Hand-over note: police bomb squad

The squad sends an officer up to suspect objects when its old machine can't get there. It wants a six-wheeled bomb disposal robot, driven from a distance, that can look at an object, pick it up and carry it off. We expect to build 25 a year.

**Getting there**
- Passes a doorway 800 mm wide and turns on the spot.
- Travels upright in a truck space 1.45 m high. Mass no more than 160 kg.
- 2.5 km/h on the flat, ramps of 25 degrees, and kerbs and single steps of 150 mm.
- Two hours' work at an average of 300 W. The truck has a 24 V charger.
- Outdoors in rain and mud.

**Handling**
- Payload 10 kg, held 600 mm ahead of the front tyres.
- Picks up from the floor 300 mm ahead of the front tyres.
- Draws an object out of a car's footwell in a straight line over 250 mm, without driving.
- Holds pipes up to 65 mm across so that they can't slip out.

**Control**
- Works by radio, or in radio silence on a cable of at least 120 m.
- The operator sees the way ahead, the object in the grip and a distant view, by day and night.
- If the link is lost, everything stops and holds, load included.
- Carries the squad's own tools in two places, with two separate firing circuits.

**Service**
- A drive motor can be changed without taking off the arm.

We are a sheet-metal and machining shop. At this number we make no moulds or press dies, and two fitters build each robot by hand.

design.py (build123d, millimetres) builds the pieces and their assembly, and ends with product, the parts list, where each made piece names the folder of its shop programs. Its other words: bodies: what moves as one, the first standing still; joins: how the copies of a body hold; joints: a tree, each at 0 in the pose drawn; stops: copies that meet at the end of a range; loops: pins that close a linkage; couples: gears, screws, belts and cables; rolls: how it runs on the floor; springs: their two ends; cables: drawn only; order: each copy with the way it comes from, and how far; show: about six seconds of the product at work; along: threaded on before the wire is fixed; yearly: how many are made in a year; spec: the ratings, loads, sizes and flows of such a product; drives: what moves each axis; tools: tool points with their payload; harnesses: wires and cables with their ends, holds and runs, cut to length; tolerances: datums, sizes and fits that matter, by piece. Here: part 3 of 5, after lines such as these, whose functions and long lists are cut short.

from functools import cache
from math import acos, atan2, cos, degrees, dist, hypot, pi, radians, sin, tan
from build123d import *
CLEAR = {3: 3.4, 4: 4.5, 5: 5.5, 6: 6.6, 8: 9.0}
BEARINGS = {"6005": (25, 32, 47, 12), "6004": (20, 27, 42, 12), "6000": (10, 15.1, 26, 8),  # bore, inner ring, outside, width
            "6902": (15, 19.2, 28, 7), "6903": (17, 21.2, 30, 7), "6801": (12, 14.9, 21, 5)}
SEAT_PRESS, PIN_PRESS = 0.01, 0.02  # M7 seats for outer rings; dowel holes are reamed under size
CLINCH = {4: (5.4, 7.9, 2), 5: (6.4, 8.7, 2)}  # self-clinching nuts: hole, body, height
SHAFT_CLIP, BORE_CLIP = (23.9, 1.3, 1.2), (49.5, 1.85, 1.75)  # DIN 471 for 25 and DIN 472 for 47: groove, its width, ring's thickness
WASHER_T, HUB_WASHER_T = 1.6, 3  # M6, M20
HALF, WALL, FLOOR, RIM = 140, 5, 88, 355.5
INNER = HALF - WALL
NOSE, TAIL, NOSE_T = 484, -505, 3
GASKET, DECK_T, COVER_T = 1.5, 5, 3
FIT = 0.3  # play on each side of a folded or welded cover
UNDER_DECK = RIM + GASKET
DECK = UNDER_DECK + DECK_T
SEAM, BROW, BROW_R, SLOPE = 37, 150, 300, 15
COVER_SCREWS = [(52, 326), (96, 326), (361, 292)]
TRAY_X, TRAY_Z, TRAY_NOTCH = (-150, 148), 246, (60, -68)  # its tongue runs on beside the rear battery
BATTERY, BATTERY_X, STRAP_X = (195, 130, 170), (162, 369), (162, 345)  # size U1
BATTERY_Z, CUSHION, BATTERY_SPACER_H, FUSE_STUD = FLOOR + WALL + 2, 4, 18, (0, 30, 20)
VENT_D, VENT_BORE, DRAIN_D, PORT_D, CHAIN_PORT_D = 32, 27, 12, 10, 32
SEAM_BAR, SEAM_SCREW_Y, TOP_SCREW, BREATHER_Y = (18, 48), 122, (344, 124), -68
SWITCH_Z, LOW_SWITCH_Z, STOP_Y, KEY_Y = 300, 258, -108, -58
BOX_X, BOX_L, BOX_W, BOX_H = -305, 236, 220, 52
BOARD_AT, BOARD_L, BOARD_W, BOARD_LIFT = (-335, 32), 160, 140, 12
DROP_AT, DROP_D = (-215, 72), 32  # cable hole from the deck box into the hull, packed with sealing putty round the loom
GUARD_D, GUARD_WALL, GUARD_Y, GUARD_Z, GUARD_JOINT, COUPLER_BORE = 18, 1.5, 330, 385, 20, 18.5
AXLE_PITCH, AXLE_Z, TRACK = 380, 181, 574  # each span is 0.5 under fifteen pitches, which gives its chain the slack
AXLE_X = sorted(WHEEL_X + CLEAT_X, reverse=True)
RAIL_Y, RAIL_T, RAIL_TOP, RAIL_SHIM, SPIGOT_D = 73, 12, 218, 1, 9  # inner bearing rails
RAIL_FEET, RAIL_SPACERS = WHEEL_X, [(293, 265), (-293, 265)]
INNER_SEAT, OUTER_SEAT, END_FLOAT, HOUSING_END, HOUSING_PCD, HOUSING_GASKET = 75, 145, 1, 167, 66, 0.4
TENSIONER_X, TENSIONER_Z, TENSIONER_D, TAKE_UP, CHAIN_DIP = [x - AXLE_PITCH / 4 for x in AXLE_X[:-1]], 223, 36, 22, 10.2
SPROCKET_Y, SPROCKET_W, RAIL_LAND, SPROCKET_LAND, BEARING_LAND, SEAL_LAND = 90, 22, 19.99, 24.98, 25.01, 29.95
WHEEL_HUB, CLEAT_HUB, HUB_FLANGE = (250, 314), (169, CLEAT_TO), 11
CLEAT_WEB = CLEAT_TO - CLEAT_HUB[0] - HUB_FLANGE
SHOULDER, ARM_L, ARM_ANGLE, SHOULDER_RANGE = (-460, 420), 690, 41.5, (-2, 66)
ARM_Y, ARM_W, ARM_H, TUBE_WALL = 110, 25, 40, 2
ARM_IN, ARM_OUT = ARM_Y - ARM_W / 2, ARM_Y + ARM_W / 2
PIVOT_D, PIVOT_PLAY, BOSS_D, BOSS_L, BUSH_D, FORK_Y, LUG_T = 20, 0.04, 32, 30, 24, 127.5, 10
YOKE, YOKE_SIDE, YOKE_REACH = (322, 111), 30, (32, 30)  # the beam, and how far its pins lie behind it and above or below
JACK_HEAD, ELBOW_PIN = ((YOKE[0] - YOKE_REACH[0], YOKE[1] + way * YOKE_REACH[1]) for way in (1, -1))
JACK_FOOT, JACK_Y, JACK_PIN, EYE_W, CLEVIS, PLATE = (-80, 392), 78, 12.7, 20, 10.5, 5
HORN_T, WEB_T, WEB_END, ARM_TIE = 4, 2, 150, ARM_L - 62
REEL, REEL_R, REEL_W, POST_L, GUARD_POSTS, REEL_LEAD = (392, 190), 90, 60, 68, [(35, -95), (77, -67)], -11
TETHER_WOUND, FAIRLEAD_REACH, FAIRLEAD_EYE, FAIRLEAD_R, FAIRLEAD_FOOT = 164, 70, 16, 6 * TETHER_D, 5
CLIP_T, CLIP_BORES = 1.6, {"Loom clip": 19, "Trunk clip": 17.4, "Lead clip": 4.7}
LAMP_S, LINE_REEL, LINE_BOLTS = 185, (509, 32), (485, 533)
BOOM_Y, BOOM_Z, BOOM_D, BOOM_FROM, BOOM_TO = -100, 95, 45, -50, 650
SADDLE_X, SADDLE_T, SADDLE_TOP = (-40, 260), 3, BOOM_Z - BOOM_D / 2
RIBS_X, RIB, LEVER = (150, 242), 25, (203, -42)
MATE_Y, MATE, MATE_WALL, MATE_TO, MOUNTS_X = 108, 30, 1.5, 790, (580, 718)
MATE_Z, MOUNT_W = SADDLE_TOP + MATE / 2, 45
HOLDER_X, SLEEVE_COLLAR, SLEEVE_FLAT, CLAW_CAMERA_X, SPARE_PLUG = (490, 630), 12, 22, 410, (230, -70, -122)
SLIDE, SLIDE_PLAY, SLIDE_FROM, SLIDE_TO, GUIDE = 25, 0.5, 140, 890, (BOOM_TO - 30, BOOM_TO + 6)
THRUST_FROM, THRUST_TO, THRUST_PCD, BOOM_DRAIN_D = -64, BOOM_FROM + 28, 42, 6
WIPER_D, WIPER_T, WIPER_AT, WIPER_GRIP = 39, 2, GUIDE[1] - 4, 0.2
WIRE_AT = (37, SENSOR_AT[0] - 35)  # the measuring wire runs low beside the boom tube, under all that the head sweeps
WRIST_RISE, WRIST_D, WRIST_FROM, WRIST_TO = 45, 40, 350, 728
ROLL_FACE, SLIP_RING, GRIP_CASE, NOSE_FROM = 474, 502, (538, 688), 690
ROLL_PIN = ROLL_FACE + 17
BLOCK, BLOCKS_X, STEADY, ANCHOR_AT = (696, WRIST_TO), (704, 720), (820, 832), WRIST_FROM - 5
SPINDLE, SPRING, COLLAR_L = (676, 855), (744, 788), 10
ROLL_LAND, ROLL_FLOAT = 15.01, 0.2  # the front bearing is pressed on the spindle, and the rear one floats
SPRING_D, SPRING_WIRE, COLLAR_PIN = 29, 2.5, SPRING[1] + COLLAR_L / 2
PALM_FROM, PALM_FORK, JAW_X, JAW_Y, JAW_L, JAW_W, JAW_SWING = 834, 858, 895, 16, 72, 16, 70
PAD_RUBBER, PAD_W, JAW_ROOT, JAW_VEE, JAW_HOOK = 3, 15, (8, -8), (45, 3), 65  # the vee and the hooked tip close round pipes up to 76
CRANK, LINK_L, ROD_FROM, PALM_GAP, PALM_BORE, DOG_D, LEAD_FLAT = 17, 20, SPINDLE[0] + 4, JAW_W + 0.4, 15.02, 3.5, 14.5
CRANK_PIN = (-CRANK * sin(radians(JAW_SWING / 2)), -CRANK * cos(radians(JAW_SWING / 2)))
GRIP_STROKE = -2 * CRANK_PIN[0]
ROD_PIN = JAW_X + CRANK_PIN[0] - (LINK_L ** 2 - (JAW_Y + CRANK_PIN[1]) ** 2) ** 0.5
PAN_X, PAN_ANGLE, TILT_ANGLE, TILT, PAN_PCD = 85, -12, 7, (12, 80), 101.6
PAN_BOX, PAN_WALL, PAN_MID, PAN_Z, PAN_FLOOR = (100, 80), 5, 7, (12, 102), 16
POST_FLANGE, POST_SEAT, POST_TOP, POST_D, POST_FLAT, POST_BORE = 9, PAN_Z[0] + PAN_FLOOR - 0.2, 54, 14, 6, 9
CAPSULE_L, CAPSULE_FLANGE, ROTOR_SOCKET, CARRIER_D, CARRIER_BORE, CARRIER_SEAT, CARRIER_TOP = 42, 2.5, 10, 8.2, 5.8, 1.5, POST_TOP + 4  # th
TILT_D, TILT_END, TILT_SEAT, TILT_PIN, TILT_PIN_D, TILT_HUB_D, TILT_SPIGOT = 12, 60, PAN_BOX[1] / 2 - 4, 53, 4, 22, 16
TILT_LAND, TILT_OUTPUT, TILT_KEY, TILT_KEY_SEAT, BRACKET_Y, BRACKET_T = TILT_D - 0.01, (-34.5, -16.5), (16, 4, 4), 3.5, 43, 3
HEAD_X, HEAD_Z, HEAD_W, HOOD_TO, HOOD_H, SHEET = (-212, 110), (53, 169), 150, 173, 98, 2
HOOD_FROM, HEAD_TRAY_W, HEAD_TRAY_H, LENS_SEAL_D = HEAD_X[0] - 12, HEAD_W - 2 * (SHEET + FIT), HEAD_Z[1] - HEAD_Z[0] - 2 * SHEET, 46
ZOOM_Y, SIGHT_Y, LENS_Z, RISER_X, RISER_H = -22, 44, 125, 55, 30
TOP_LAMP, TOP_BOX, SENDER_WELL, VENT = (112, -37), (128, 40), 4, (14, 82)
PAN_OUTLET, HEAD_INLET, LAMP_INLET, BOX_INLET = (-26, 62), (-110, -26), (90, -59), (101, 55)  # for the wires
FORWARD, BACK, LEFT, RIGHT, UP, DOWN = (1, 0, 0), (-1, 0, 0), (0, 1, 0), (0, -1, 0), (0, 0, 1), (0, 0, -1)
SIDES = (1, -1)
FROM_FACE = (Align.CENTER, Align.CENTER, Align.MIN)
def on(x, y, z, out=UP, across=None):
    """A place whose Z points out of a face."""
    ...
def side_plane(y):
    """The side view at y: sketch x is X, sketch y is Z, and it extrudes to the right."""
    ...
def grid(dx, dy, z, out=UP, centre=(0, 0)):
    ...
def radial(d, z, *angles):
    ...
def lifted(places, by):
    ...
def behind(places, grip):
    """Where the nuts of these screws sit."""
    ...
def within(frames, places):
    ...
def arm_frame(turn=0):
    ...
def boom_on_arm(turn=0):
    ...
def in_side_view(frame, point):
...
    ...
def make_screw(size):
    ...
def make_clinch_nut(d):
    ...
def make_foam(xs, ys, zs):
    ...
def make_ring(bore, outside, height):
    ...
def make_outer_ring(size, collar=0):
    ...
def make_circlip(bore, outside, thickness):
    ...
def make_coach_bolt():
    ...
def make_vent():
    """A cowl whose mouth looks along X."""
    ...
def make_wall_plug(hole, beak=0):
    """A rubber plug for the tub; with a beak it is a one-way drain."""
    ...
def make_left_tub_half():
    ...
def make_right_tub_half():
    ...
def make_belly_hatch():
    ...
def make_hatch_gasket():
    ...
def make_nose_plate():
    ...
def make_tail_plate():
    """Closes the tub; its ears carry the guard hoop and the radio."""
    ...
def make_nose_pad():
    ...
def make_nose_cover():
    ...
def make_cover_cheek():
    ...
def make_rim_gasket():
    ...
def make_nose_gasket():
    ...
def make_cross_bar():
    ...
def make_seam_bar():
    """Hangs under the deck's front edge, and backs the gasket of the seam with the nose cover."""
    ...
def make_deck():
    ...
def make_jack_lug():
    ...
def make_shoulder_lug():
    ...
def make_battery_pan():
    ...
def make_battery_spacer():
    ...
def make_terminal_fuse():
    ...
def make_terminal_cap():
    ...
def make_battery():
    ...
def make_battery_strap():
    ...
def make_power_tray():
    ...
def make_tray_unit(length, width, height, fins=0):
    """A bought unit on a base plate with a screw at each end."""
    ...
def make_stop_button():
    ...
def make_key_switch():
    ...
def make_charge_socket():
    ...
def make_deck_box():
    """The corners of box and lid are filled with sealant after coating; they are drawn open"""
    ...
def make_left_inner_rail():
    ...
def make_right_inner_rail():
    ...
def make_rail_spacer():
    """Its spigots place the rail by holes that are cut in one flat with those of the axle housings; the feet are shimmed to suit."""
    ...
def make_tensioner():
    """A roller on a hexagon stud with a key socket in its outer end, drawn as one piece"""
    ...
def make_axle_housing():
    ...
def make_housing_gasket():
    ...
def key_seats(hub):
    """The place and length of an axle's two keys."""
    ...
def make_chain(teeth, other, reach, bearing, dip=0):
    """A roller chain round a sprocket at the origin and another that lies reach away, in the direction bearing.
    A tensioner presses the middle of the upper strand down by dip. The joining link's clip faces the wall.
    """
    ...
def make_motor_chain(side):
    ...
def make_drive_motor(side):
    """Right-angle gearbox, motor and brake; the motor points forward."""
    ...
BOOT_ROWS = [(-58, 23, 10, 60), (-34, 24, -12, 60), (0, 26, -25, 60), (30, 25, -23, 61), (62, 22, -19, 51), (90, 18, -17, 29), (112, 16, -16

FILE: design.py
def make_wrist_tube():
    with BuildPart() as tube:
        turned(WRIST_FROM, [(WRIST_D, WRIST_TO)], through(WRIST_D - 2 * TUBE_WALL), edge=0)
        drill(CLEAR[4], 4, CAP_SCREWS + ROLL_MOUNT_SCREWS + SLIP_RING_SCREW)
        drill(CLEAR[5], 4, [place for x in BLOCKS_X for place in radial(WRIST_D, x, 270)])
        drill(9, 4, WRIST_INLETS)  # for the leads
    return tube.part


def make_wrist_cap():
    with BuildPart() as cap:
        turned(WRIST_FROM - 3, [(39, WRIST_FROM), (35.8, WRIST_FROM + 12)])
        tap(4, 10, CAP_SCREWS)
        tap(4, 8, lifted(ANCHOR_SCREWS, -SHEET))
    return cap.part


def make_wire_anchor():
    """Reaches from the wrist's cap round the boom tube to the end of the measuring wire."""
    x, y = WIRE_AT[0], WIRE_AT[1] - WRIST_RISE
    with BuildPart() as anchor:
        with BuildSketch(Plane.XY.offset(ANCHOR_AT)):
            outline([(-8, 16), (10, 16), (x + 6, -10), (x + 6, y - 5), (x - 6, y - 5), (x - 6, -24), (20, -16), (-8, -16)], 3)
            with Locations((x, y)):
                Circle(1.25, mode=Mode.SUBTRACT)
        extrude(amount=SHEET)
        drill(CLEAR[4], SHEET, ANCHOR_SCREWS)
    return anchor.part


def make_roll_motor():
    with BuildPart() as motor:
        turned(ROLL_FACE - 110, [(26, ROLL_FACE - 62), (32, ROLL_FACE), (15.9, ROLL_FACE + 2)], [(0, ROLL_FACE - 12), (8.1, None)])
        drill(3, 18, ROLL_MOTOR_SCREWS)
    return motor.part


def make_roll_shaft():
    with BuildPart() as shaft:
        turned(ROLL_FACE - 11.9, [(7.98, ROLL_FACE + 23)])
        drill(3, 8, radial(8, ROLL_PIN, 0))
    return shaft.part


def make_roll_mount():
    with BuildPart() as mount:
        turned(ROLL_FACE, [(35.8, ROLL_FACE + 10)], through(16))
        block((-18, 18), (LEAD_FLAT, 18), (ROLL_FACE, ROLL_FACE + 10), mode=Mode.SUBTRACT)  # the slip ring's leads pass over this flat
        drill(CLEAR[3], 10, ROLL_MOTOR_SCREWS)
        drill(4, WRIST_D / 2, ROLL_MOUNT_SCREWS)
    return mount.part


def make_roll_coupling():
    with BuildPart() as coupling:
        turned(ROLL_FACE + 11, [(19, SLIP_RING), (11.95, GRIP_CASE[0] - 1)], [(8, ROLL_FACE + 24), (0, None)])
        drill(3 - PIN_PRESS, 19, radial(19, ROLL_PIN, 0))
        drill(4 - PIN_PRESS, 12, radial(12, GRIP_CASE[0] - 7, 90))
    return coupling.part


def make_slip_ring_body():
    with BuildPart() as body:
        turned(0, [(35.8, 20)], through(30.2))
        drill(4, 4, radial(35.8, 10, 180))
    return body.part


def make_grip_actuator():
    """The spindle bottoms in its nose, which takes the grip's thrust; two dog screws carry the roll's torque. The bearings are not clamped."""
    (back, front), seat = GRIP_CASE, SPINDLE[0] - 1
    with BuildPart() as case:
        turned(back - 13, [(19, back), (32, front), (19, NOSE_FROM - ROLL_FLOAT)],
               [(12.05, back), (0, seat - 11 - GRIP_STROKE), (12.1, seat - 3), (8.1, SPINDLE[0]), (PALM_BORE, None)])
        drill(4, 19, radial(19, back - 7, 90))
        drill(5, 10, lifted(ACTUATOR_DOGS, 2.8))
    return case.part


def make_grip_ram():
    with BuildPart() as ram:
        turned(SPINDLE[0] - 12 - GRIP_STROKE, [(12, SPINDLE[0] - 4 - GRIP_STROKE), (8, ROD_FROM)], [(0, ROD_FROM - 13), (5, None)], edge=0)
    return ram.part


def make_roll_spindle():
    with BuildPart() as spindle:  # quenched and tempered tube, which keeps its full section into actuator and palm
        turned(SPINDLE[0], [(15, STEADY[1] - 7), (ROLL_LAND, STEADY[1]), (15, SPINDLE[1])], through(10))
        drill(DOG_D, 10, DOG_SCREWS + ACTUATOR_DOGS)
        with BuildSketch(Plane((0, 0, COLLAR_PIN + GRIP_STROKE / 2), UP, FORWARD)):
            SlotCenterToCenter(GRIP_STROKE + 1, 3.4)
        extrude(amount=8, both=True, mode=Mode.SUBTRACT)
    return spindle.part


def make_wrist_nose():
    with BuildPart() as nose:  # seats for a 6902 bearing and a 15 x 24 seal
        turned(NOSE_FROM, [(35.8, WRIST_TO), (39, WRIST_TO + 4)], [(28 - SEAT_PRESS, NOSE_FROM + 7), (20, WRIST_TO - 1), (24, None)])
        drill(5, 12, [place for x in BLOCKS_X for place in radial(WRIST_D, x, 270)])
    return nose.part


def make_spring_seat():
    with BuildPart() as seat:
        turned(SPRING[0] - COLLAR_L, [(29, SPRING[0]), (23, SPRING[0] + 3)], through(15.1))
        drill(4, 8, radial(29, SPRING[0] - COLLAR_L / 2, 90))
    return seat.part


def make_spring_collar():
    with BuildPart() as collar:
        turned(SPRING[1] - 3, [(23, SPRING[1]), (29, SPRING[1] + COLLAR_L)], through(15.1))
        drill(3 - PIN_PRESS, 29, radial(29, COLLAR_PIN, 0))
    return collar.part


def make_grip_spring():
    """Pushes the pull rod forward, which takes up the play of the links and helps the jaws open; drawn as its envelope."""
    return make_ring(SPRING_D - 2 * SPRING_WIRE, SPRING_D, SPRING[1] - SPRING[0])


def make_pull_rod():
    with BuildPart() as rod:  # M5 into the ram
        turned(ROD_FROM - 11, [(5, ROD_FROM - 2), (3.9, ROD_FROM), (9.8, ROD_PIN + 6)])
        drill(3, 10, radial(10, COLLAR_PIN, 0))
        drill(5 - PIN_PRESS, 10, radial(10, ROD_PIN, 90))
    return rod.part


def make_steady():
    base = SLIDE / 2 - WRIST_RISE
    with BuildPart() as steady:  # seat for a 6902 bearing
        with BuildSketch(Plane.XY.offset(STEADY[0])):
            lug_outline((0, 0), 17, (12, base), (-12, base))
            Circle(23 / 2, mode=Mode.SUBTRACT)
        extrude(amount=STEADY[1] - STEADY[0])
        drill(28 - SEAT_PRESS, 7, [on(0, 0, STEADY[1])])
        tap(4, 11, [on(x, base, sum(STEADY) / 2, RIGHT) for x in (-5.5, 5.5)])
    return steady.part


def make_palm():
    with BuildPart() as palm:
        with BuildSketch():
            half = [(PALM_FROM, 12), (PALM_FORK + 2, 12), (JAW_X - 6, JAW_Y + 7), (JAW_X + 7, JAW_Y + 7)]
            outline(half + [(x, -y) for x, y in reversed(half)])
            fillet(vertices().filter_by_position(Axis.X, PALM_FROM + 1, JAW_X + 8), 7)
        extrude(amount=12.5, both=True)
        block((PALM_FORK, JAW_X + 8), (-30, 30), (-PALM_GAP / 2, PALM_GAP / 2), mode=Mode.SUBTRACT)
        drill(PALM_BORE, SPINDLE[1] - PALM_FROM, [on(PALM_FROM, 0, 0, BACK)])
        drill(10.2, PALM_FORK - PALM_FROM, [on(PALM_FROM, 0, 0, BACK)])
        drill(5, 8, within(on(0, 0, 0, FORWARD), DOG_SCREWS))
        drill(6 - PIN_PRESS, 25, grid(0, 2 * JAW_Y, 12.5, centre=(JAW_X, 0)))
    return palm.part

def make_jaw():
    """Drawn about its pivot. The crank lies above the middle plane, so that two like jaws pass each other."""
    face = PAD_RUBBER - JAW_Y
    with BuildPart() as jaw:
        with BuildSketch():
            with BuildLine():
                ThreePointArc((0, 8), (-8, 0), (0, -8))
                FilletPolyline((0, -8), JAW_ROOT, JAW_VEE, (JAW_HOOK, face), (JAW_L, face), radius=3)
                Line((JAW_L, face), (JAW_L, face + 5))
                FilletPolyline((JAW_L, face + 5), (JAW_VEE[0] + 2, JAW_VEE[1] + 9), (0, 8), radius=15)
            make_face()
        extrude(amount=JAW_W / 2, both=True)
        with BuildSketch(Plane.XY.offset(0.1)):
            SlotCenterPoint((CRANK_PIN[0] / 2, CRANK_PIN[1] / 2), CRANK_PIN, 11)
        extrude(amount=4.9)
        drill(6.03, JAW_W, [on(0, 0, JAW_W / 2)])
        drill(5 - PIN_PRESS, 5, [on(*CRANK_PIN, 5)])
    return jaw.part


def make_jaw_pad():
    """Lines the vee and the tip."""
    face = [((JAW_ROOT[0] + JAW_VEE[0]) / 2, (JAW_ROOT[1] + JAW_VEE[1]) / 2), JAW_VEE, (JAW_HOOK, PAD_RUBBER - JAW_Y), (JAW_L, PAD_RUBBER - JAW_Y)]
    with BuildPart() as pad:
        with BuildSketch():
            with BuildLine():
                back = FilletPolyline(*face, radius=3)
                front = FilletPolyline(*[(x, y - PAD_RUBBER) for x, y in face], radius=3)
                for end in (0, 1):
                    Line(back @ end, front @ end)
            make_face()
        extrude(amount=PAD_W / 2, both=True)
    return pad.part


def make_dog_screw():
    with BuildPart() as screw:  # ISO 4028 M5x8
        turned(-8, [(DOG_D - 0.05, -5.5), (5, 0)], edge=0.3)
        with BuildSketch():
            RegularPolygon(1.25, 6, major_radius=False)
        extrude(amount=-2, mode=Mode.SUBTRACT)
    return screw.part


def make_jaw_link():
    with BuildPart() as link:
        with BuildSketch():
            SlotCenterPoint((LINK_L / 2, 0), (LINK_L, 0), 11)
        extrude(amount=3)
        drill(5.03, 3, [on(0, 0, 3), on(LINK_L, 0, 3)])
    return link.part


def make_dowel(d, length):
    with BuildPart() as dowel:
        turned(0, [(d, length)], edge=0.1 * d)
    return dowel.part


# ================================================================ pan and tilt drive, camera head
def make_pan_post():
    with BuildPart() as post:  # seats for two 6903 bearings; the slip ring hangs under it
        turned(0, [(116, POST_FLANGE), (21, PAN_Z[0] + 2), (17, POST_SEAT), (POST_D, POST_TOP)], through(POST_BORE))
        block((POST_FLAT, POST_D), (-6, 6), (POST_SEAT, POST_TOP), mode=Mode.SUBTRACT)
        drill(6, SADDLE_T + POST_FLANGE, PAN_BOLTS)
        drill(4, CAPSULE_FLANGE + POST_FLANGE, CAPSULE_SCREWS)
    return post.part


def make_capsule_body():
    with BuildPart() as body:
        turned(-CAPSULE_L, [(22, -CAPSULE_FLANGE), (44, 0)], [(0, -2 * ROTOR_SOCKET - 0.1), (12.1, None)])
        drill(CLEAR[4], CAPSULE_FLANGE, CAPSULE_SCREWS)
    return body.part


def make_capsule_rotor():
    with BuildPart() as rotor:  # with a driving lug in its socket
        turned(-2 * ROTOR_SOCKET, [(12, -0.5)], [(0, -ROTOR_SOCKET), (CARRIER_D + 0.1, None)], edge=0.3)
        block((CARRIER_BORE / 2, 5), (-1, 1), (-ROTOR_SOCKET, 4 - ROTOR_SOCKET))
    return rotor.part


def make_wire_carrier():
    """Lines the post and turns with the head, so that the wires in it lie still. Its arm is held by a screw of the pan motor, and its foot drives the slip ring."""
    peg, motor_top = FLAT_MOTOR_HOLES[3], PAN_Z[0] + PAN_FLOOR + 18
    with BuildPart() as carrier:
        turned(-ROTOR_SOCKET, [(CARRIER_D, CARRIER_TOP)], edge=0.3)
        with BuildSketch(Plane.XY.offset(CARRIER_TOP)):
            SlotCenterPoint((peg[0] / 2, peg[1] / 2), peg, 12)
        extrude(amount=-3)
        boss(10, CARRIER_TOP - motor_top, [on(*peg, motor_top)])
        with Locations((*peg, CARRIER_TOP)):
            CounterBoreHole(CLEAR[3] / 2, 3.25, CARRIER_TOP - motor_top - CARRIER_SEAT)
        drill(CARRIER_BORE, CARRIER_TOP + ROTOR_SOCKET, [on(0, 0, CARRIER_TOP)])
        fillet(carrier.faces().sort_by(Axis.Z)[-1].inner_wires()[0].edges(), 2)
        block((0, 5), (-1.2, 1.2), (-ROTOR_SOCKET, 4.5 - ROTOR_SOCKET), mode=Mode.SUBTRACT)
    return carrier.part


def make_pan_floor():
    length, width, top = PAN_BOX[0] - 2 * PAN_WALL - 0.4, PAN_BOX[1] - 2 * PAN_WALL - 0.4, PAN_Z[0] + PAN_FLOOR
    with BuildPart() as floor:
        block((PAN_MID - length / 2, PAN_MID + length / 2), (-width / 2, width / 2), (PAN_Z[0], top), 4)
        drill(30 - SEAT_PRESS, 14, [on(0, 0, top)])
        drill(25, PAN_FLOOR, [on(0, 0, top)])
        tap(3, 9, [on(x, y, top) for x, y in FLAT_MOTOR_HOLES])
        tap(4, 9, lifted(PAN_FLOOR_SCREWS, -PAN_WALL))
    return floor.part


def make_pan_housing():
    with BuildPart() as housing:
        box_tube(Plane((PAN_MID, 0, PAN_Z[0])), *PAN_BOX, PAN_Z[1] - PAN_Z[0], PAN_WALL, 6)
        drill(BEARINGS["6801"][2] - SEAT_PRESS, PAN_WALL, on_walls([TILT], PAN_BOX[1] / 2))  # seats for F6801 bearings
        drill(CLEAR[4], PAN_WALL, PAN_FLOOR_SCREWS)
        drill(CLEAR[3], PAN_WALL, [TILT_MOTOR * Pos(x, y, 0) for x, y in FLAT_MOTOR_HOLES])
        drill(10, PAN_WALL, [PAN_GROMMET])
        tap(3, 7, lifted(PAN_LID_SCREWS, -SHEET))
    return housing.part


def make_pan_lid():
    with BuildPart() as lid:
        block((PAN_MID - PAN_BOX[0] / 2 - 1.5, PAN_MID + PAN_BOX[0] / 2 + 1.5), (-PAN_BOX[1] / 2, PAN_BOX[1] / 2), (PAN_Z[1], PAN_Z[1] + SHEET), 6)
        drill(CLEAR[3], SHEET, PAN_LID_SCREWS)
    return lid.part


def make_flat_gearmotor(hole, length):
    with BuildPart() as motor:
        block((-18, 48), (-20, 20), (0, 18), 5)
        boss(26, length, [on(34, 0, 18)])
        drill(20.1, 18, [on(0, 0, 18)])
        drill(24, 1, [on(0, 0, 0, DOWN)])
        drill(hole, 18, [on(x, y, 18) for x, y in FLAT_MOTOR_HOLES])
    return motor.part


def make_tilt_shaft():
    """Slides in its bearings, 12 g6. A wave washer takes up the scatter of the housing's width; the pin holes are reamed through hubs and shaft together."""
    with BuildPart() as shaft:
        turned(-TILT_END, [(TILT_LAND, TILT_END)])
        with BuildSketch(Plane(TILT_KEY_AT)):
            SlotOverall(*TILT_KEY[:2])
        extrude(amount=TILT_KEY[2], mode=Mode.SUBTRACT)
        drill(TILT_PIN_D - PIN_PRESS, TILT_D, [place for end in SIDES for place in radial(TILT_D, end * TILT_PIN, 90)])
    return shaft.part


def make_tilt_hub():
    with BuildPart() as hub:  # welded into its bracket
        turned(BRACKET_Y, [(TILT_SPIGOT - 0.2, BRACKET_Y + BRACKET_T), (TILT_HUB_D, TILT_END)], through(TILT_D), edge=0.3)
        drill(TILT_PIN_D - PIN_PRESS, TILT_HUB_D, radial(TILT_HUB_D, TILT_PIN, 0))
    return hub.part


def make_tilt_bracket():
    top = HEAD_Z[0] - 6
    with BuildPart() as bracket:
        with BuildSketch(side_plane(BRACKET_Y + BRACKET_T)):
            lug_outline((0, 0), 14, (-28, top - 14), (28, top - 14))
            outline([(-28, top - 14), (28, top - 14), (28, top), (-28, top)])
            Circle(TILT_SPIGOT / 2, mode=Mode.SUBTRACT)
        extrude(amount=BRACKET_T)
        flange((0, BRACKET_Y, top), UP, LEFT, 56, 27, BRACKET_T)
        drill(CLINCH[5][0], SHEET + BRACKET_T, BRACKET_SCREWS)
    return bracket.part


def make_head_tray():
    with BuildPart() as tray:
        folded_pan(HEAD_X, HEAD_TRAY_W, HEAD_Z[0], HEAD_TRAY_H, HEAD_TRAY_H)
        drill(56, SHEET, [on(HEAD_X[1], ZOOM_Y, LENS_Z, FORWARD)])
        drill(LENS_SEAL_D, SHEET, [SIGHT_PORT])
        drill(12, SHEET, [on(HEAD_X[1], *VENT, FORWARD)])
        drill(10, SHEET, [HEAD_GROMMET])
        drill(CLEAR[5], SHEET, within(TILT_BRACKETS, BRACKET_SCREWS) + CAMERA_SCREWS)
        drill(CLINCH[4][0], 2 * SHEET + FIT, HOOD_SCREWS)
    return tray.part


def make_corner_seal():
    """Sealant that fills a corner of the head's tray and its bend relief."""
    with BuildPart() as corner:
        folded_pan((0, 40), 40, 0, HEAD_TRAY_H, HEAD_TRAY_H)
    with BuildPart() as bead:
        block((0, 8), (0, 8), (0, 8), 1.5)
        block((0, 4.5), (0, 4.5), (0, HEAD_TRAY_H), 1.5)
        with Locations((0, 20, 0)):
            add(corner.part, mode=Mode.SUBTRACT)
    return bead.part


def make_head_hood():
    """Shuts the tray on a foam gasket and overhangs it at both ends. Lamp housing and sender are bedded on it in sealant."""
    low = HEAD_Z[1] - HOOD_H
    with BuildPart() as hood:
        folded_pan((HOOD_FROM, HOOD_TO), HEAD_W, HEAD_Z[1], 0, HOOD_H, up=-1)
        with BuildSketch(side_plane(0)):
            outline([(HEAD_X[1], low), (HOOD_TO, low), (HOOD_TO, low + 42)])
        extrude(amount=HEAD_W, both=True, mode=Mode.SUBTRACT)
        drill(CLEAR[4], SHEET, HOOD_SCREWS + TOP_LAMP_SCREWS + TOP_BOX_SCREWS)
        drill(10, SHEET, [on(*inlet, HEAD_Z[1]) for inlet in (LAMP_INLET, BOX_INLET)])
    return hood.part


def make_camera_riser():
    with BuildPart() as riser:
        block((RISER_X - 20, RISER_X + 20), (ZOOM_Y - 20, SIGHT_Y + 20), (HEAD_Z[0] + SHEET, HEAD_Z[0] + SHEET + RISER_H))
        drill(CLEAR[5], SHEET + RISER_H, CAMERA_SCREWS)
    return riser.part


def make_head_vent():
    with BuildPart() as vent:
        block((-10, 10), (-11, 11), (0, 4), 2)
    return vent.part


def make_lamp_housing():
    with BuildPart() as housing:
        block((-48, 48), (-38, 38), (0, 72), 3, Axis.X)
        block((-45, 44), (-35, 35), (0, 69), mode=Mode.SUBTRACT)
        block((-45, 22), (-7, 7), (0, 9))
        block((6, 18), (-35, 35), (0, 9))
        drill(52.2, 4, [on(48, 0, 37, FORWARD)])
        drill(5, 9, grid(48, 0, 0, DOWN, (-12, 0)))
    return housing.part


def make_head_lamp():
    with BuildPart() as lamp:
        turned(-22, [(52, 0), (68, 12)], [(0, 8), (56, None)], edge=1.5)
        with Locations((0, 0, 8)):
            Cone(24, 18, 6, align=FROM_FACE)
    return lamp.part


def make_video_sender():
    with BuildPart() as sender:
        block((-36, 36), (-36, 36), (0, 84), 3)
        block((-37, 37), (-37, 37), (84, 88), 3)
        drill(4, 10, grid(48, 0, 0, DOWN))
        drill(15, SENDER_WELL, [SENDER_OUTLET])  # its lead leaves here
    return sender.part


# ================================================================ where each copy sits
HULL = Rot(0, 0, -90)
ARM = HULL * arm_frame()
BOOM = ARM * boom_on_arm()
TUBE, WRIST = BOOM * BOOM_AXIS, BOOM * WRIST_AXIS
HOLDER = TUBE * Pos(-BOOM_D, 0, 0)
CLAW = BOOM * Pos(0, BOOM_Y, BOOM_Z + WRIST_RISE)
HALVES = [CLAW, CLAW * Rot(180, 0, 0)]
JAWS = within(HALVES, [Pos(JAW_X, JAW_Y, 0)])
POST = BOOM * Pos(PAN_X, 0, SADDLE_TOP)
PAN = POST * Rot(0, 0, PAN_ANGLE)
HEAD = PAN * Pos(TILT[0], 0, TILT[1]) * Rot(0, -TILT_ANGLE, 0)
TILT_SHAFT = HEAD * on(0, 0, 0, RIGHT, UP)
JACKS = [HULL * aimed(JACK_FOOT, in_side_view(arm_frame(), JACK_HEAD), side * JACK_Y) * Rot(180, 0, 0) for side in SIDES]
ELBOW_JACK = ARM * aimed(in_side_view(boom_on_arm(), LEVER), ELBOW_PIN)
SPOOL, SHELF = ARM * REEL_ON_ARM, ARM * SHELF_ON_ARM
LAMP = ARM * Pos(LAMP_S, ARM_OUT, 0) * Rot(0, ARM_ANGLE, 0) * on(-20, 68, -22, FORWARD)
CLAW_CAMERA = BOOM * on(CLAW_CAMERA_X, MATE_Y - MATE / 2, MATE_Z, RIGHT)
CAMERA_BASE = HEAD_Z[0] + SHEET + RISER_H
BOARD = HULL * Pos(*BOARD_AT, DECK + BOARD_LIFT)
SHAFTS = within(HULL, AXLES)  # left front to left rear, then the right side
WHEELS, CLEATED = [at for k, at in enumerate(SHAFTS) if k % 5 % 2 == 0], [at for k, at in enumerate(SHAFTS) if k % 5 % 2]
HUB_ENDS = [at * Pos(0, 0, (WHEEL_HUB, CLEAT_HUB)[k % 5 % 2][1]) for k, at in enumerate(SHAFTS)]
MOTORS = within(HULL, list(MOTOR_AXES.values()))
PIVOTS = within(ARM, on_walls([(0, 0), (ARM_L, 0)], FORK_Y - 2.5))
CAPS = [*within(HULL, on_walls([SHOULDER], FORK_Y + LUG_T)), *within(BOOM, on_walls([(0, 0)], FORK_Y + SADDLE_T))]
TIE_MOUNTS = [HULL * on(TRAY_X[0] + 10, 8, TRAY_Z + 3, UP, LEFT), BOOM * on(10, -45, SADDLE_TOP - SADDLE_T, DOWN, LEFT),
              PAN * on(-20, PAN_WALL - PAN_BOX[1] / 2, PAN_OUTLET[1], LEFT, UP), BOOM * on(170, MATE_Y, MATE_Z + MATE / 2, UP, LEFT),
              *(HULL * on(x, -INNER, SWITCH_Z, LEFT, UP) for x in (-250, -370)), *(HULL * on(STRAP_X[0], y, BATTERY_Z + BATTERY[2] + CUSHION + SHEET, UP, LEFT) for y in (18, 54)),
              HULL * CONTACTOR * on(10, 10, 58, UP, LEFT)]
PINS = [*within(HULL, on_walls([JACK_FOOT], JACK_Y)), *within(ARM, on_walls([JACK_HEAD], -JACK_Y)), ARM * on(ELBOW_PIN[0], 0, ELBOW_PIN[1], RIGHT), BOOM * on(LEVER[0], 0, LEVER[1], RIGHT)]

AT = {
    "Left tub half": [HULL],
    "Right tub half": [HULL],
    "Nose plate": [HULL],
    "Tail plate": [HULL],
    "Hull vent": within(HULL, VENTS),
    "Drain valve": within(HULL, DRAINS),
    "Port plug": within(HULL, MOTOR_PORTS),
    "Chain port plug": within(HULL, CHAIN_PORTS),
    "Belly hatch": [HULL * HATCH],
    "Hatch gasket": [HULL * HATCH],
    "Hatch screw": within(HULL * HATCH, HATCH_SCREWS),
    "Battery pan": [HULL],
    "Battery spacer": [HULL],
    "Battery pan screw": within(HULL, lifted(BATTERY_PAN_SCREWS, BATTERY_SPACER_H)),
    "Nose pad": within(HULL, PADS),
    "Pad bolt": within(HULL, within(PADS, PAD_BOLTS)),
    "Nose cover": [HULL],
    "Cover cheek": [HULL * Pos(0, side * (INNER - FIT - COVER_T / 2), 0) for side in SIDES],
    "Cover screw": within(HULL, on_walls(COVER_SCREWS)),
    "Cover top screw": within(HULL, COVER_TOP_SCREWS),
    "Cover nut": within(HULL, behind(on_walls(COVER_SCREWS), WALL + FIT + COVER_T) + behind(COVER_TOP_SCREWS, COVER_T)),
    "Rim gasket": [HULL * Pos(0, side * (HALF - WALL / 2), 0) for side in SIDES],
    "Deck gasket": [HULL * Pos(x, 0, 0) for x in (TAIL, SEAM)],
    "Nose gasket": [HULL],
    "Cross bar": within(HULL, BARS),
    "Bar screw": within(HULL, within(BARS, BAR_SCREWS)),
    "Deck": [HULL],
    "Jack lug": [HULL * on(JACK_FOOT[0], side * JACK_Y + way * (CLEVIS + PLATE / 2), JACK_FOOT[1], RIGHT) for side in SIDES for way in SIDES],
    "Shoulder lug": [HULL * on(SHOULDER[0], side * (FORK_Y + LUG_T / 2), SHOULDER[1], RIGHT) for side in SIDES],
    "Deck screw": within(HULL, within(BARS, DECK_SCREWS) + SEAM_SCREWS),
    "Seam bar": [HULL],
    "Seam washer": within(HULL, behind(SEAM_SCREWS, DECK_T)),
    "Seam gasket": [HULL],
    "Left inner rail": [HULL],
    "Right inner rail": [HULL],
    "Rail screw": within(HULL, FOOT_SCREWS[1] + FOOT_SCREWS[-1]),
    "Rail shim": within(HULL, behind(FOOT_SCREWS[1] + FOOT_SCREWS[-1], WALL)),
    "Rail spacer": within(HULL, on_walls(RAIL_SPACERS, 0)),
    "Spacer washer": within(HULL, SPACER_ENDS),
    "Spacer screw": within(HULL, lifted(SPACER_ENDS, WASHER_T)),
    "Tensioner": within(HULL, TENSIONERS),
    "Tensioner bolt": within(within(HULL, TENSIONERS), [on(0, 0, RAIL_Y, DOWN)]),
    "Axle housing": SHAFTS,
    "Housing gasket": lifted(SHAFTS, HALF),
    "Housing screw": within(SHAFTS, HOUSING_SCREWS),
    "Axle seal": lifted(SHAFTS, HOUSING_END - 6.5),
    "Housing circlip": lifted(SHAFTS, OUTER_SEAT + 12),
    "Wall bearing outer": lifted(SHAFTS, OUTER_SEAT),
    "Rail bearing outer": lifted(SHAFTS, INNER_SEAT),
    "Left drive motor": MOTORS[:1],
    "Right drive motor": MOTORS[1:],
    "Drive motor washer": within(MOTORS, MOTOR_SCREWS),
    "Drive motor screw": within(MOTORS, lifted(MOTOR_SCREWS, WASHER_T)),
    "Link chain": [HULL * axle(x, 1) * Pos(0, 0, side * (SPROCKET_Y + (k % 2 + 0.5) * SPROCKET_W)) for side in SIDES for k, x in enumerate(AXLE_X[:-1])],
    "Left motor chain": lifted(SHAFTS[4:5], SPROCKET_Y + SPROCKET_W / 2),
    "Right motor chain": lifted(SHAFTS[9:], SPROCKET_Y + SPROCKET_W / 2),
    "Battery": [HULL * Pos(x, 0, BATTERY_Z) for x in BATTERY_X],
    "Battery strap": [HULL * Pos(x, 0, 0) for x in STRAP_X],
    "Battery cushion": [HULL * Pos(x, 0, BATTERY_Z + BATTERY[2]) for x in STRAP_X],
    "Strap screw": within(HULL, STRAP_SCREWS[1] + STRAP_SCREWS[-1]),
    "Terminal fuse": within(HULL, PLUS_POSTS),
    "Terminal bolt": within(HULL, lifted(LUGS, 1) + lifted(PLUS_POSTS, 2)),
    "Terminal cap": within(HULL, lifted(LUGS, 1) + lifted(PLUS_POSTS, 2)),
    "Power tray": [HULL],
    "Tray screw": within(HULL, TRAY_SCREWS),
    "Tray nut": within(HULL, behind(TRAY_SCREWS, WALL + FIT + 3)),
    "Drive controller": [HULL * CONTROLLER],
    "Contactor": [HULL * CONTACTOR],
    "Fuse block": [HULL * FUSES],
    "Negative bus": [HULL * MINUS_BUS],
    "Unit screw": within(HULL, TRAY_UNIT_SCREWS),
    "Unit nut": within(HULL, behind(TRAY_UNIT_SCREWS, 6)),
    "Stop button": within(HULL, SWITCHES[:1]),
    "Key switch": within(HULL, SWITCHES[1:2]),
    "Arming switch": within(HULL, SWITCHES[2:]),
    "Charge socket": [HULL * CHARGE_SOCKET],
    "Deck box": [HULL],
    "Box screw": within(HULL, BOX_SCREWS),
    "Box grommet": [HULL * Pos(*DROP_AT, DECK + SHEET)],
    "Board standoff": lifted(within(BOARD, BOARD_HOLES), -BOARD_LIFT),
    "Control board": [BOARD],
    "Board screw": lifted(within(BOARD, BOARD_HOLES), 1.6),
    "Small gland": within(HULL, GLANDS[:4]),
    "Cable gland": within(HULL, GLANDS[4:]),
    "Box breather": [HULL * BREATHER],
    "Gland nut": lifted(within(HULL, [*GLANDS, BREATHER]), -SHEET - 3),
    "Trunk gland": within(HULL, BIG_GLANDS),
    "Trunk gland nut": lifted(within(HULL, BIG_GLANDS), -SHEET - 3),
    "Box lid": [HULL],
    "Lid gasket": [HULL * Pos(BOX_X, 0, DECK + BOX_H)],
    "Lid screw": within(HULL, LID_SCREWS),
    "Lid nut": within(HULL, behind(LID_SCREWS, 2 * SHEET + FIT)),
    "Microphone": [HULL * MICROPHONE],
    "Microphone nut": lifted([HULL * MICROPHONE], -SHEET - 4),
    "Radio": [HULL],
    "Aerial": [HULL * AERIAL],
    "Radio screw": within(HULL, RADIO_SCREWS),
    "Left guard rail": [HULL],
    "Right guard rail": [HULL],
    "Rail plug": [HULL * on(x, side * y, z, DOWN) for side in SIDES for x, y, z in GUARD_PATH[-1:]],
    "Guard hoop": [HULL],
    "Fairlead": [HULL * FAIRLEAD],
    "Guard coupler": [HULL * on(GUARD_JOINT, side * GUARD_Y, GUARD_Z, FORWARD) for side in SIDES],
    "Coupler screw": [HULL * on(GUARD_JOINT + x, side * GUARD_Y, GUARD_Z - GUARD_D / 2 - 5, DOWN) for side in SIDES for x in (-16, 16)],
    "Guard bolt": within(HULL, GUARD_BOLTS[1] + GUARD_BOLTS[-1] + HOOP_BOLTS + within(FAIRLEAD, FAIRLEAD_BOLTS)),
    "Guard nut": within(HULL, behind(GUARD_BOLTS[1] + GUARD_BOLTS[-1], GUARD_D + NOSE_T) + behind(HOOP_BOLTS, GUARD_D + WALL)
                        + behind(within(FAIRLEAD, FAIRLEAD_BOLTS), GUARD_D + FAIRLEAD_FOOT)),
    "Shoulder shaft": [HULL * on(SHOULDER[0], 0, SHOULDER[1], LEFT)],
    "Wheel axle": WHEELS,
    "Cleat axle": CLEATED,
    "Wall bearing inner": lifted(SHAFTS, OUTER_SEAT),
    "Rail bearing inner": lifted(SHAFTS, INNER_SEAT),
    "Axle circlip": lifted(SHAFTS, OUTER_SEAT - SHAFT_CLIP[2]),
    "Hub washer": HUB_ENDS,
    "Hub nut": lifted(HUB_ENDS, HUB_WASHER_T),
    "Sprocket key": within(SHAFTS, [key_seats(WHEEL_HUB)[0][0]]),
    "Wheel key": within(WHEELS, [key_seats(WHEEL_HUB)[1][0]]),
    "Cleat key": within(CLEATED, [key_seats(CLEAT_HUB)[1][0]]),
    "End sprocket": [SHAFTS[k] * Pos(0, 0, SPROCKET_Y + SPROCKET_W * (k % 5 > 0)) for k in (0, 4, 5, 9)],
    "Double sprocket": [SHAFTS[k] * Pos(0, 0, SPROCKET_Y) for k in (1, 2, 3, 6, 7, 8)],
    "Large sprocket": lifted(SHAFTS[4::5], SPROCKET_Y),
    "Motor sprocket": lifted(MOTORS, SPROCKET_Y),
    "Sprocket screw": [*within(SHAFTS, radial(35, SPROCKET_Y + 3.7, 180)), *within(SHAFTS[4::5], radial(35, SPROCKET_Y + SPROCKET_W + 3.7, 180)), *within(MOTORS, radial(27, SPROCKET_Y + 3.7, 180))],
    "Left drive shaft": MOTORS[:1],
    "Right drive shaft": MOTORS[1:],
    "Tyre": lifted(WHEELS, TRACK / 2),
    "Rim": lifted(WHEELS, TRACK / 2),
    "Valve": within(lifted(WHEELS, TRACK / 2), [VALVE]),
    "Cleat wheel": CLEATED,
    "Cleat hub": CLEATED,
    "Cleat sleeve": within(CLEATED, lifted(CLEAT_SCREWS, -CLEAT_WEB)),
    "Cleat washer": within(CLEATED, CLEAT_SCREWS),
    "Cleat screw": within(CLEATED, lifted(CLEAT_SCREWS, WASHER_T)),
    "Tie mount": TIE_MOUNTS,
    "Pivot cap": CAPS,
    "Cap screw": lifted(CAPS, 4),
    "Jack pin": PINS,
    "Pin clip": lifted(PINS, -CLEVIS - PLATE - 2.05),
    "Shoulder jack": JACKS,
    "Shoulder jack rod": JACKS,
    "Left jack boot": JACKS[:1],
    "Right jack boot": JACKS[1:],
    "Boot liner": within(JACKS, [on(BOOT_ROWS[-1][0] + 8, 0, 0, FORWARD)]),
    "Boot clamp": within(JACKS, [on(BOOT_ROWS[-1][0] + 4, 0, 0, FORWARD)]),
    "Elbow jack": [ELBOW_JACK],
    "Elbow jack rod": [ELBOW_JACK],
    "Left arm rail": [ARM],
    "Right arm rail": [ARM],
    "Pivot boss": PIVOTS,
    "Pivot bush": PIVOTS,
    "Arm tie": [ARM * Pos(ARM_TIE, 0, 0)],
    "Arm web": [ARM],
    "Left horn": [ARM],
    "Reel horn": [ARM],
    "Yoke beam": [ARM * Pos(YOKE[0], 0, YOKE[1])],
    "Yoke lug": [ARM * on(JACK_HEAD[0], side * JACK_Y + way * (CLEVIS + PLATE / 2), JACK_HEAD[1], LEFT) for side in SIDES for way in SIDES],
    "Elbow lug": [ARM * on(ELBOW_PIN[0], way * (CLEVIS + PLATE / 2), ELBOW_PIN[1], RIGHT) for way in SIDES],
    "Reel stay": [ARM * Pos(ARM_L - 52, -ARM_Y, ARM_H / 2)],
    "Reel post": within(SPOOL, POSTS),
    "Post screw": [*within(within(SPOOL, POSTS), [on(0, 0, -HORN_T, DOWN)]), *lifted(within(SPOOL, POSTS), POST_L + SHEET)],
    "Reel guard": [SPOOL],
    "Drag washer": lifted([SPOOL], POST_L - 0.7),
    "Reel washer": lifted([SPOOL], POST_L),
    "Reel slip ring core": lifted([SPOOL], 1.5),
    "Work lamp": [LAMP],
    "Lamp reflector": [LAMP],
    "Line reel": [ARM * on(LINE_REEL[0], ARM_IN, LINE_REEL[1], RIGHT)],
    "Arm bolt": within(ARM, ARM_BOLTS),
    "Drive camera": [SHELF],
    "Drive camera screw": within(SHELF, DRIVE_CAMERA_SCREWS),

    "Loom clip": within(ARM, CLIPS["Loom clip"]),
    "Trunk clip": within(ARM, CLIPS["Trunk clip"]),
    "Lead clip": within(ARM, CLIPS["Lead clip"]),
    "Clip screw": within(ARM, lifted(TUBE_CLIPS, CLIP_T)),
    "Horn clip screw": within(ARM, lifted(HORN_CLIP, CLIP_T)),
    "Reel drum": [SPOOL],
    "Reel flange": [SPOOL * Pos(0, 0, z) for z in (4, 4 + REEL_W - SHEET)],
    "Drum screw": within(SPOOL, DRUM_SCREWS),
    "Reel slip ring body": lifted([SPOOL], 2),
    "Ring set screw": within(SPOOL, lifted(RING_SET_SCREW, -4.1)),
    "Tether": lifted([SPOOL], 4 + SHEET),
    "Tether clamp": lifted([SPOOL], 4 + SHEET),
    "Reel crank": [SPOOL],
    "Crank screw": within(SPOOL, WINDER_SCREWS),
    "Crank knob": [SPOOL * WINDER_KNOB],
    "Saddle": [BOOM],
    "Saddle rib": [BOOM * Pos(x, 0, SADDLE_TOP - SADDLE_T - RIB / 2) for x in RIBS_X],
    "Elbow lever": [BOOM * Pos(0, side * (CLEVIS + PLATE / 2), 0) for side in SIDES],
    "Boom tube": [TUBE],
    "Tool holder": [HOLDER],
    "Companion tube": [BOOM],
    "Elbow shaft": [BOOM * on(0, 0, 0, LEFT)],
    "Tool sleeve": [HOLDER],
    "Sleeve screw": within(HOLDER, SLEEVE_SCREW),
    "Tool mount": within(BOOM, MOUNTS),
    "Mount screw": within(BOOM, within(MOUNTS, MOUNT_SCREWS)),
    "Accessory socket": [BOOM * MOUNTS[0] * Pos(0, 0, MATE / 2 + 7)],
    "Socket screw": within(BOOM * MOUNTS[0], grid(44, 0, MATE / 2 + 10)),
    "Lock pin": [BOOM * LOCK_PIN],
    "Claw camera": [CLAW_CAMERA],
    "Claw camera bezel": [CLAW_CAMERA * on(58, 0, 28, FORWARD)],
    "Claw camera glass": [CLAW_CAMERA * on(67, 0, 28, FORWARD)],
    "Claw camera screw": within(BOOM, CLAW_CAMERA_SCREWS),
    "Distributor": [BOOM],
    "Distributor lid": [BOOM],
    **{f"{name.title()} outlet": [BOOM * place] for name, (place, _, _) in BOOM_OUTLETS.items()},
    "Distributor screw": within(BOOM, DISTRIBUTOR_SCREWS + DISTRIBUTOR_LID_SCREWS),
    "Spare plug": [BOOM * Pos(*SPARE_PLUG)],
    "Thrust block": [TUBE],
    "Thrust screw": within(TUBE, THRUST_SCREWS),
    "Thrust seal": lifted([TUBE], THRUST_TO - 3.5),
    "Thrust bearing outer": [TUBE * Pos(0, 0, THRUST_FROM + z) for z in (0, 8)],
    "Slide motor": [TUBE],
    "Slide motor screw": within(TUBE, SLIDE_MOTOR_SCREWS),
    "Draw wire sensor": [TUBE],
    "Sensor screw": within(TUBE, SENSOR_SCREWS),
    "Slide guide": [TUBE],
    "Slide wiper": lifted([TUBE], WIPER_AT),
    "Guide screw": within(TUBE, GUIDE_SCREWS),
    "Stop boss": within(TUBE, STOP_BOSS),
    "Stop screw": within(TUBE, lifted(STOP_BOSS, 4)),
    "Lead screw": [TUBE],
    "Thrust bearing inner": [TUBE * Pos(0, 0, THRUST_FROM + z) for z in (0, 8)],
    "Thrust nut": lifted([TUBE], THRUST_FROM - 5),
    "Slide motor output": [TUBE],
    "Slide tube": [BOOM],
    "Slide plug": lifted([TUBE], BLOCKS_X[0] - 5),
    "Slide piston": [TUBE],
    "Piston screw": within(TUBE, PISTON_SCREWS),
    "Lead nut": [TUBE],
    "Lead nut screw": within(TUBE, LEAD_NUT_SCREWS),
    "Wrist block": [WRIST],
    "Wrist tube": [WRIST],
    "Wrist nose": [WRIST],
    "Wrist screw": within(BOOM, WRIST_SCREWS),
    "Wrist seal": lifted([WRIST], WRIST_TO - 1),
    "Lead bush": within(WRIST, WRIST_INLETS),
    "Wrist cap": [WRIST],
    "Wire anchor": [WRIST],
    "Anchor screw": within(WRIST, ANCHOR_SCREWS),
    "Roll mount": [WRIST],
    "Wrist tube screw": within(WRIST, CAP_SCREWS + ROLL_MOUNT_SCREWS),
    "Roll motor": [WRIST],
    "Roll motor screw": within(WRIST, ROLL_MOTOR_SCREWS),
    "Wrist slip ring body": lifted([WRIST], SLIP_RING),
    "Slip ring screw": within(WRIST, SLIP_RING_SCREW),
    "Steady": [WRIST],
    "Steady screw": within(BOOM, STEADY_SCREWS),
    "Roll bearing outer": [WRIST * Pos(0, 0, z) for z in (NOSE_FROM, STEADY[1] - 7)],
    "Roll shaft": [WRIST],
    "Roll coupling": [WRIST],
    "Roll pin": within(WRIST, radial(-18, ROLL_PIN, 0)),
    "Coupling pin": within(WRIST, radial(-18, GRIP_CASE[0] - 7, 90)),
    "Wrist slip ring core": lifted([WRIST], SLIP_RING),
    "Grip actuator": [WRIST],
    "Roll spindle": [WRIST],
    "Roll bearing inner": [WRIST * Pos(0, 0, z) for z in (NOSE_FROM, STEADY[1] - 7)],
    "Spring seat": [WRIST],
    "Grip spring": lifted([WRIST], SPRING[0]),
    "Palm shim": lifted([WRIST], STEADY[1]),
    "Palm": [CLAW],
    "Palm screw": within(WRIST, DOG_SCREWS),
    "Actuator screw": within(WRIST, ACTUATOR_DOGS),
    "Wrist set screw": within(WRIST, radial(25, SPRING[0] - COLLAR_L / 2, 90)),
    "Jaw pivot": lifted(JAWS, -12),
    "Grip ram": [WRIST],
    "Pull rod": [WRIST],
    "Spring collar": [WRIST],
    "Collar pin": within(WRIST, radial(-28, SPRING[1] + COLLAR_L / 2, 0)),
    "Rod pin": [CLAW * Pos(ROD_PIN, 0, -8)],
    "Jaw": JAWS,
    "Jaw pad": JAWS,
    "Crank pin": within(JAWS, [Pos(*CRANK_PIN, 0.1)]),
    "Jaw link": within(HALVES, [Pos(ROD_PIN, 0, 5.1) * Rot(0, 0, degrees(atan2(JAW_Y + CRANK_PIN[1], JAW_X + CRANK_PIN[0] - ROD_PIN)))]),
    "Pan post": [POST],
    "Pan bolt": within(POST, PAN_BOLTS),
    "Pan bearing inner": [POST * PAN_MOTOR * Pos(0, 0, z) for z in (-14, -7)],
    "Pan motor output": [POST * PAN_MOTOR],
    "Pan nut": [POST * PAN_MOTOR * Pos(0, 0, 18.5)],
    "Pan slip ring body": [POST],
    "Pan slip ring rotor": [PAN],
    "Capsule screw": within(POST, CAPSULE_SCREWS),
    "Wire carrier": [PAN],
    "Pan floor": [PAN],
    "Pan bearing outer": [PAN * PAN_MOTOR * Pos(0, 0, z) for z in (-14, -7)],
    "Pan motor": [PAN * PAN_MOTOR],
    "Pan motor screw": [PAN * PAN_MOTOR * Pos(x, y, 18 + seat) for (x, y), seat in zip(FLAT_MOTOR_HOLES, (0, 0, 0, CARRIER_SEAT))],
    "Pan housing": [PAN],
    "Pan floor screw": within(PAN, PAN_FLOOR_SCREWS),
    "Tilt motor": [PAN * TILT_MOTOR],
    "Tilt motor screw": [PAN * TILT_MOTOR * on(x, y, -PAN_WALL, DOWN) for x, y in FLAT_MOTOR_HOLES],
    "Tilt bearing outer": within(PAN, on_walls([TILT], TILT_SEAT)),
    "Pan lid": [PAN],
    "Pan lid screw": within(PAN, PAN_LID_SCREWS),
    "Pan grommet": [PAN * PAN_GROMMET],
    "Tilt shaft": [TILT_SHAFT],
    "Tilt key": [TILT_SHAFT * TILT_KEY_AT],
    "Tilt motor output": [TILT_SHAFT],
    "Tilt bearing inner": within(HEAD, lifted(TILT_HUBS, TILT_SEAT)),
    "Tilt shim": within(HEAD, lifted(TILT_HUBS, BRACKET_Y - 2) + lifted(TILT_HUBS[:1], BRACKET_Y - 1)),
    "Tilt wave washer": within(HEAD, lifted(TILT_HUBS[1:], BRACKET_Y - 1)),
    "Tilt bracket": within(HEAD, TILT_BRACKETS),
    "Tilt hub": within(HEAD, TILT_HUBS),
    "Tilt pin": within(within(HEAD, TILT_HUBS), radial(-TILT_HUB_D, TILT_PIN, 0)),
    "Head tray": [HEAD],
    "Corner seal": within(HEAD, HEAD_CORNERS),
    "Bracket screw": within(HEAD, within(TILT_BRACKETS, BRACKET_SCREWS)),
    "Bracket nut": within(HEAD, behind(within(TILT_BRACKETS, BRACKET_SCREWS), SHEET + BRACKET_T)),
    "Head grommet": within(HEAD, [HEAD_GROMMET, on(*LAMP_INLET, HEAD_Z[1]), on(*BOX_INLET, HEAD_Z[1])]),
    "Camera riser": [HEAD],
    "Zoom camera": [HEAD * Pos(20, ZOOM_Y, CAMERA_BASE)],
    "Sighting camera": [HEAD * Pos(RISER_X, SIGHT_Y, CAMERA_BASE)],
    "Camera screw": within(HEAD, CAMERA_SCREWS),
    "Lens grommet": [HEAD * SIGHT_PORT],
    "Window bezel": [HEAD * on(HEAD_X[1], ZOOM_Y, LENS_Z, FORWARD)],
    "Window glass": [HEAD * on(HEAD_X[1], ZOOM_Y, LENS_Z, FORWARD)],
    "Head vent": [HEAD * on(HEAD_X[1], *VENT, FORWARD)],
    "Head hood": [HEAD],
    "Hood gasket": [HEAD * Pos(sum(HEAD_X) / 2, 0, HEAD_Z[1] - SHEET)],
    "Hood screw": within(HEAD, HOOD_SCREWS),
    "Hood nut": within(HEAD, behind(HOOD_SCREWS, 2 * SHEET + FIT)),
    "Lamp housing": [HEAD * Pos(*TOP_LAMP, HEAD_Z[1])],
    "Lamp insert": within(HEAD, lifted(TOP_LAMP_SCREWS, -SHEET)),
    "Head lamp": [HEAD * Pos(*TOP_LAMP, HEAD_Z[1]) * on(48, 0, 37, FORWARD)],
    "Video sender": [HEAD * Pos(*TOP_BOX, HEAD_Z[1])],
    "Top screw": within(HEAD, TOP_LAMP_SCREWS + TOP_BOX_SCREWS),
}
SCREWS = {
    "Battery pan screw": "ISO4762 M5x25", "Cover top screw": "ISO7380 M5x8", "Pad bolt": "ISO4017 M6x10", "Cover screw": "ISO7380 M5x12", "Bar screw": "ISO7380 M6x16",
    "Deck screw": "ISO7380 M6x16", "Rail screw": "ISO7380 M6x16", "Spacer screw": "ISO7380 M6x16", "Housing screw": "ISO4762 M5x12",
    "Drive motor screw": "ISO7380 M6x25", "Strap screw": "ISO7380 M5x10", "Terminal bolt": "ISO4017 M6x10", "Tray screw": "ISO7380 M5x12",
    "Unit screw": "ISO7380 M4x10", "Box screw": "ISO7380 M5x8", "Board screw": "ISO7380 M3x8", "Lid screw": "ISO7380 M4x8", "Radio screw": "ISO4762 M5x12",
    "Coupler screw": "ISO4026 M4x5", "Guard bolt": "ISO4017 M6x30", "Sprocket screw": "ISO4026 M5x5", "Cleat screw": "ISO7380 M6x35",
    "Cap screw": "ISO7380 M8x16", "Post screw": "ISO7380 M6x16", "Arm bolt": "ISO4762 M6x12", "Drive camera screw": "ISO7380 M4x8",
    "Horn clip screw": "ISO7380 M4x6", "Drum screw": "ISO7380 M4x10", "Ring set screw": "ISO4026 M4x12", "Sleeve screw": "ISO7380 M4x10",
    "Mount screw": "ISO7380 M5x45", "Socket screw": "ISO7380 M4x8", "Claw camera screw": "ISO4762 M5x10", "Distributor screw": "ISO7380 M3x8",
    "Thrust screw": "ISO7380 M4x10", "Slide motor screw": "ISO4762 M4x70", "Sensor screw": "ISO7380 M4x10", "Guide screw": "ISO7380 M3x8",
    "Stop screw": "ISO4762 M5x12", "Piston screw": "ISO7380 M4x6", "Lead nut screw": "ISO4762 M4x12", "Wrist screw": "ISO4762 M5x25",
    "Wrist tube screw": "ISO7380 M4x8", "Roll motor screw": "ISO4762 M3x16", "Slip ring screw": "ISO7380 M4x4", "Steady screw": "ISO4762 M4x12",
    "Wrist set screw": "ISO4026 M4x5", "Pan bolt": "ISO7380 M6x12", "Pan motor screw": "ISO4762 M3x25", "Pan floor screw": "ISO7380 M4x12",
    "Tilt motor screw": "ISO7380 M3x12", "Pan lid screw": "ISO7380 M3x8", "Capsule screw": "ISO7380 M4x10", "Bracket screw": "ISO7380 M5x8",
    "Camera screw": "ISO7380 M5x40", "Hood screw": "ISO7380 M4x8", "Top screw": "ISO7380 M4x8", "Crank screw": "ISO7380 M4x16", "Anchor screw": "ISO7380 M4x8",
    "Hatch screw": "ISO7380 M5x10",
}
DRY_SCREWS = ("Terminal bolt", "Guard bolt")
SEALED_SCREWS = ("Pad bolt", "Cover screw", "Cover top screw", "Bar screw", "Deck screw", "Rail screw", "Tray screw", "Housing screw", "Hatch screw")  # these pass through the hull


def placed(name, piece=None):
    """The copies of a piece, or of the screw of that name."""
    piece = make_screw(SCREWS[name]) if piece is None else piece
    return [place * piece for place in AT[name]]


if __name__ == "__main__":
    assembly = Compound(children=[
        *placed("Left tub half", make_left_tub_half()),  # Left tub half
        *placed("Right tub half", make_right_tub_half()),  # Right tub half
        *placed("Nose plate", make_nose_plate()),  # Nose plate
        *placed("Tail plate", make_tail_plate()),  # Tail plate
        *placed("Hull vent", make_vent()),  # Hull vent
        *placed("Drain valve", make_wall_plug(DRAIN_D, 7)),  # Drain valve
        *placed("Port plug", make_wall_plug(PORT_D)),  # Port plug
        *placed("Chain port plug", make_wall_plug(CHAIN_PORT_D)),  # Chain port plug
        *placed("Belly hatch", make_belly_hatch()),  # Belly hatch
        *placed("Hatch gasket", make_hatch_gasket()),  # Hatch gasket
        *placed("Hatch screw"),  # Hatch screw
        *placed("Battery pan", make_battery_pan()),  # Battery pan
        *placed("Battery spacer", make_battery_spacer()),  # Battery spacer
        *placed("Battery pan screw"),  # Battery pan screw
        *placed("Nose pad", make_nose_pad()),  # Nose pad
        *placed("Pad bolt"),  # Pad bolt
        *placed("Nose cover", make_nose_cover()),  # Nose cover
        *placed("Cover cheek", make_cover_cheek()),  # Cover cheek
        *placed("Cover screw"),  # Cover screw
        *placed("Cover top screw"),  # Cover top screw
        *placed("Cover nut", make_clinch_nut(5)),  # Cover nut
        *placed("Rim gasket", make_rim_gasket()),  # Rim gasket
        *placed("Deck gasket", make_foam((0, GASKET), (-HALF, HALF), (UNDER_DECK, DECK))),  # Deck gasket
        *placed("Nose gasket", make_nose_gasket()),  # Nose gasket
        *placed("Cross bar", make_cross_bar()),  # Cross bar
        *placed("Bar screw"),  # Bar screw
        *placed("Deck", make_deck()),  # Deck
        *placed("Jack lug", make_jack_lug()),  # Jack lug
        *placed("Shoulder lug", make_shoulder_lug()),  # Shoulder lug
        *placed("Deck screw"),  # Deck screw
        *placed("Seam bar", make_seam_bar()),  # Seam bar
        *placed("Seam washer", make_ring(6.4, 12, WASHER_T)),  # Seam washer
        *placed("Seam gasket", make_foam((SEAM_BAR[1] - 15, SEAM_BAR[1]), (4 - INNER, INNER - 4), (UNDER_DECK - WASHER_T, UNDER_DECK))),  # Seam gasket
        *placed("Left inner rail", make_left_inner_rail()),  # Left inner rail
        *placed("Right inner rail", make_right_inner_rail()),  # Right inner rail
        *placed("Rail screw"),  # Rail screw
        *placed("Rail shim", make_ring(6.4, 18, RAIL_SHIM)),  # Rail shim
        *placed("Rail spacer", make_rail_spacer()),  # Rail spacer
        *placed("Spacer washer", make_ring(6.4, 16, WASHER_T)),  # Spacer washer
        *placed("Spacer screw"),  # Spacer screw
        *placed("Tensioner", make_tensioner()),  # Tensioner
        *placed("Tensioner bolt", make_coach_bolt()),  # Tensioner bolt
        *placed("Axle housing", make_axle_housing()),  # Axle housing
        *placed("Housing gasket", make_housing_gasket()),  # Housing gasket
        *placed("Housing screw"),  # Housing screw
        *placed("Axle seal", make_ring(30, 47, 6)),  # Axle seal
        *placed("Housing circlip", make_circlip(41, BORE_CLIP[0], BORE_CLIP[2])),  # Housing circlip
        *placed("Wall bearing outer", make_outer_ring("6005")),  # Wall bearing outer
        *placed("Rail bearing outer", make_outer_ring("6004")),  # Rail bearing outer
        *placed("Left drive motor", make_drive_motor(1)),  # Left drive motor
        *placed("Right drive motor", make_drive_motor(-1)),  # Right drive motor
        *placed("Drive motor washer", make_ring(6.4, 12, WASHER_T)),  # Drive motor washer
        *placed("Drive motor screw"),  # Drive motor screw
        *placed("Link chain", make_chain(14, 14, AXLE_PITCH / 2, 90, CHAIN_DIP)),  # Link chain
        *placed("Left motor chain", make_motor_chain(1)),  # Left motor chain
        *placed("Right motor chain", make_motor_chain(-1)),  # Right motor chain
        *placed("Battery", make_battery()),  # Battery
        *placed("Battery strap", make_battery_strap()),  # Battery strap
        *placed("Battery cushion", make_foam((-10, 10), (-55, 55), (0, CUSHION))),  # Battery cushion
        *placed("Strap screw"),  # Strap screw
        *placed("Terminal fuse", make_terminal_fuse()),  # Terminal fuse
        *placed("Terminal bolt"),  # Terminal bolt
        *placed("Terminal cap", make_terminal_cap()),  # Terminal cap
        *placed("Power tray", make_power_tray()),  # Power tray
        *placed("Tray screw"),  # Tray screw
        *placed("Tray nut", make_clinch_nut(5)),  # Tray nut
        *placed("Drive controller", make_tray_unit(90, 88, 32, 9)),  # Drive controller
        *placed("Contactor", make_tray_unit(56, 50, 58)),  # Contactor
        *placed("Fuse block", make_tray_unit(90, 56, 36)),  # Fuse block
        *placed("Negative bus", make_tray_unit(76, 26, 32)),  # Negative bus
        *placed("Unit screw"),  # Unit screw
        *placed("Unit nut", make_clinch_nut(4)),  # Unit nut
        *placed("Stop button", make_stop_button()),  # Stop button
        *placed("Key switch", make_key_switch()),  # Key switch
        *placed("Arming switch", make_key_switch()),  # Arming switch
        *placed("Charge socket", make_charge_socket()),  # Charge socket
        *placed("Deck box", make_deck_box()),  # Deck box
        *placed("Box screw"),  # Box screw
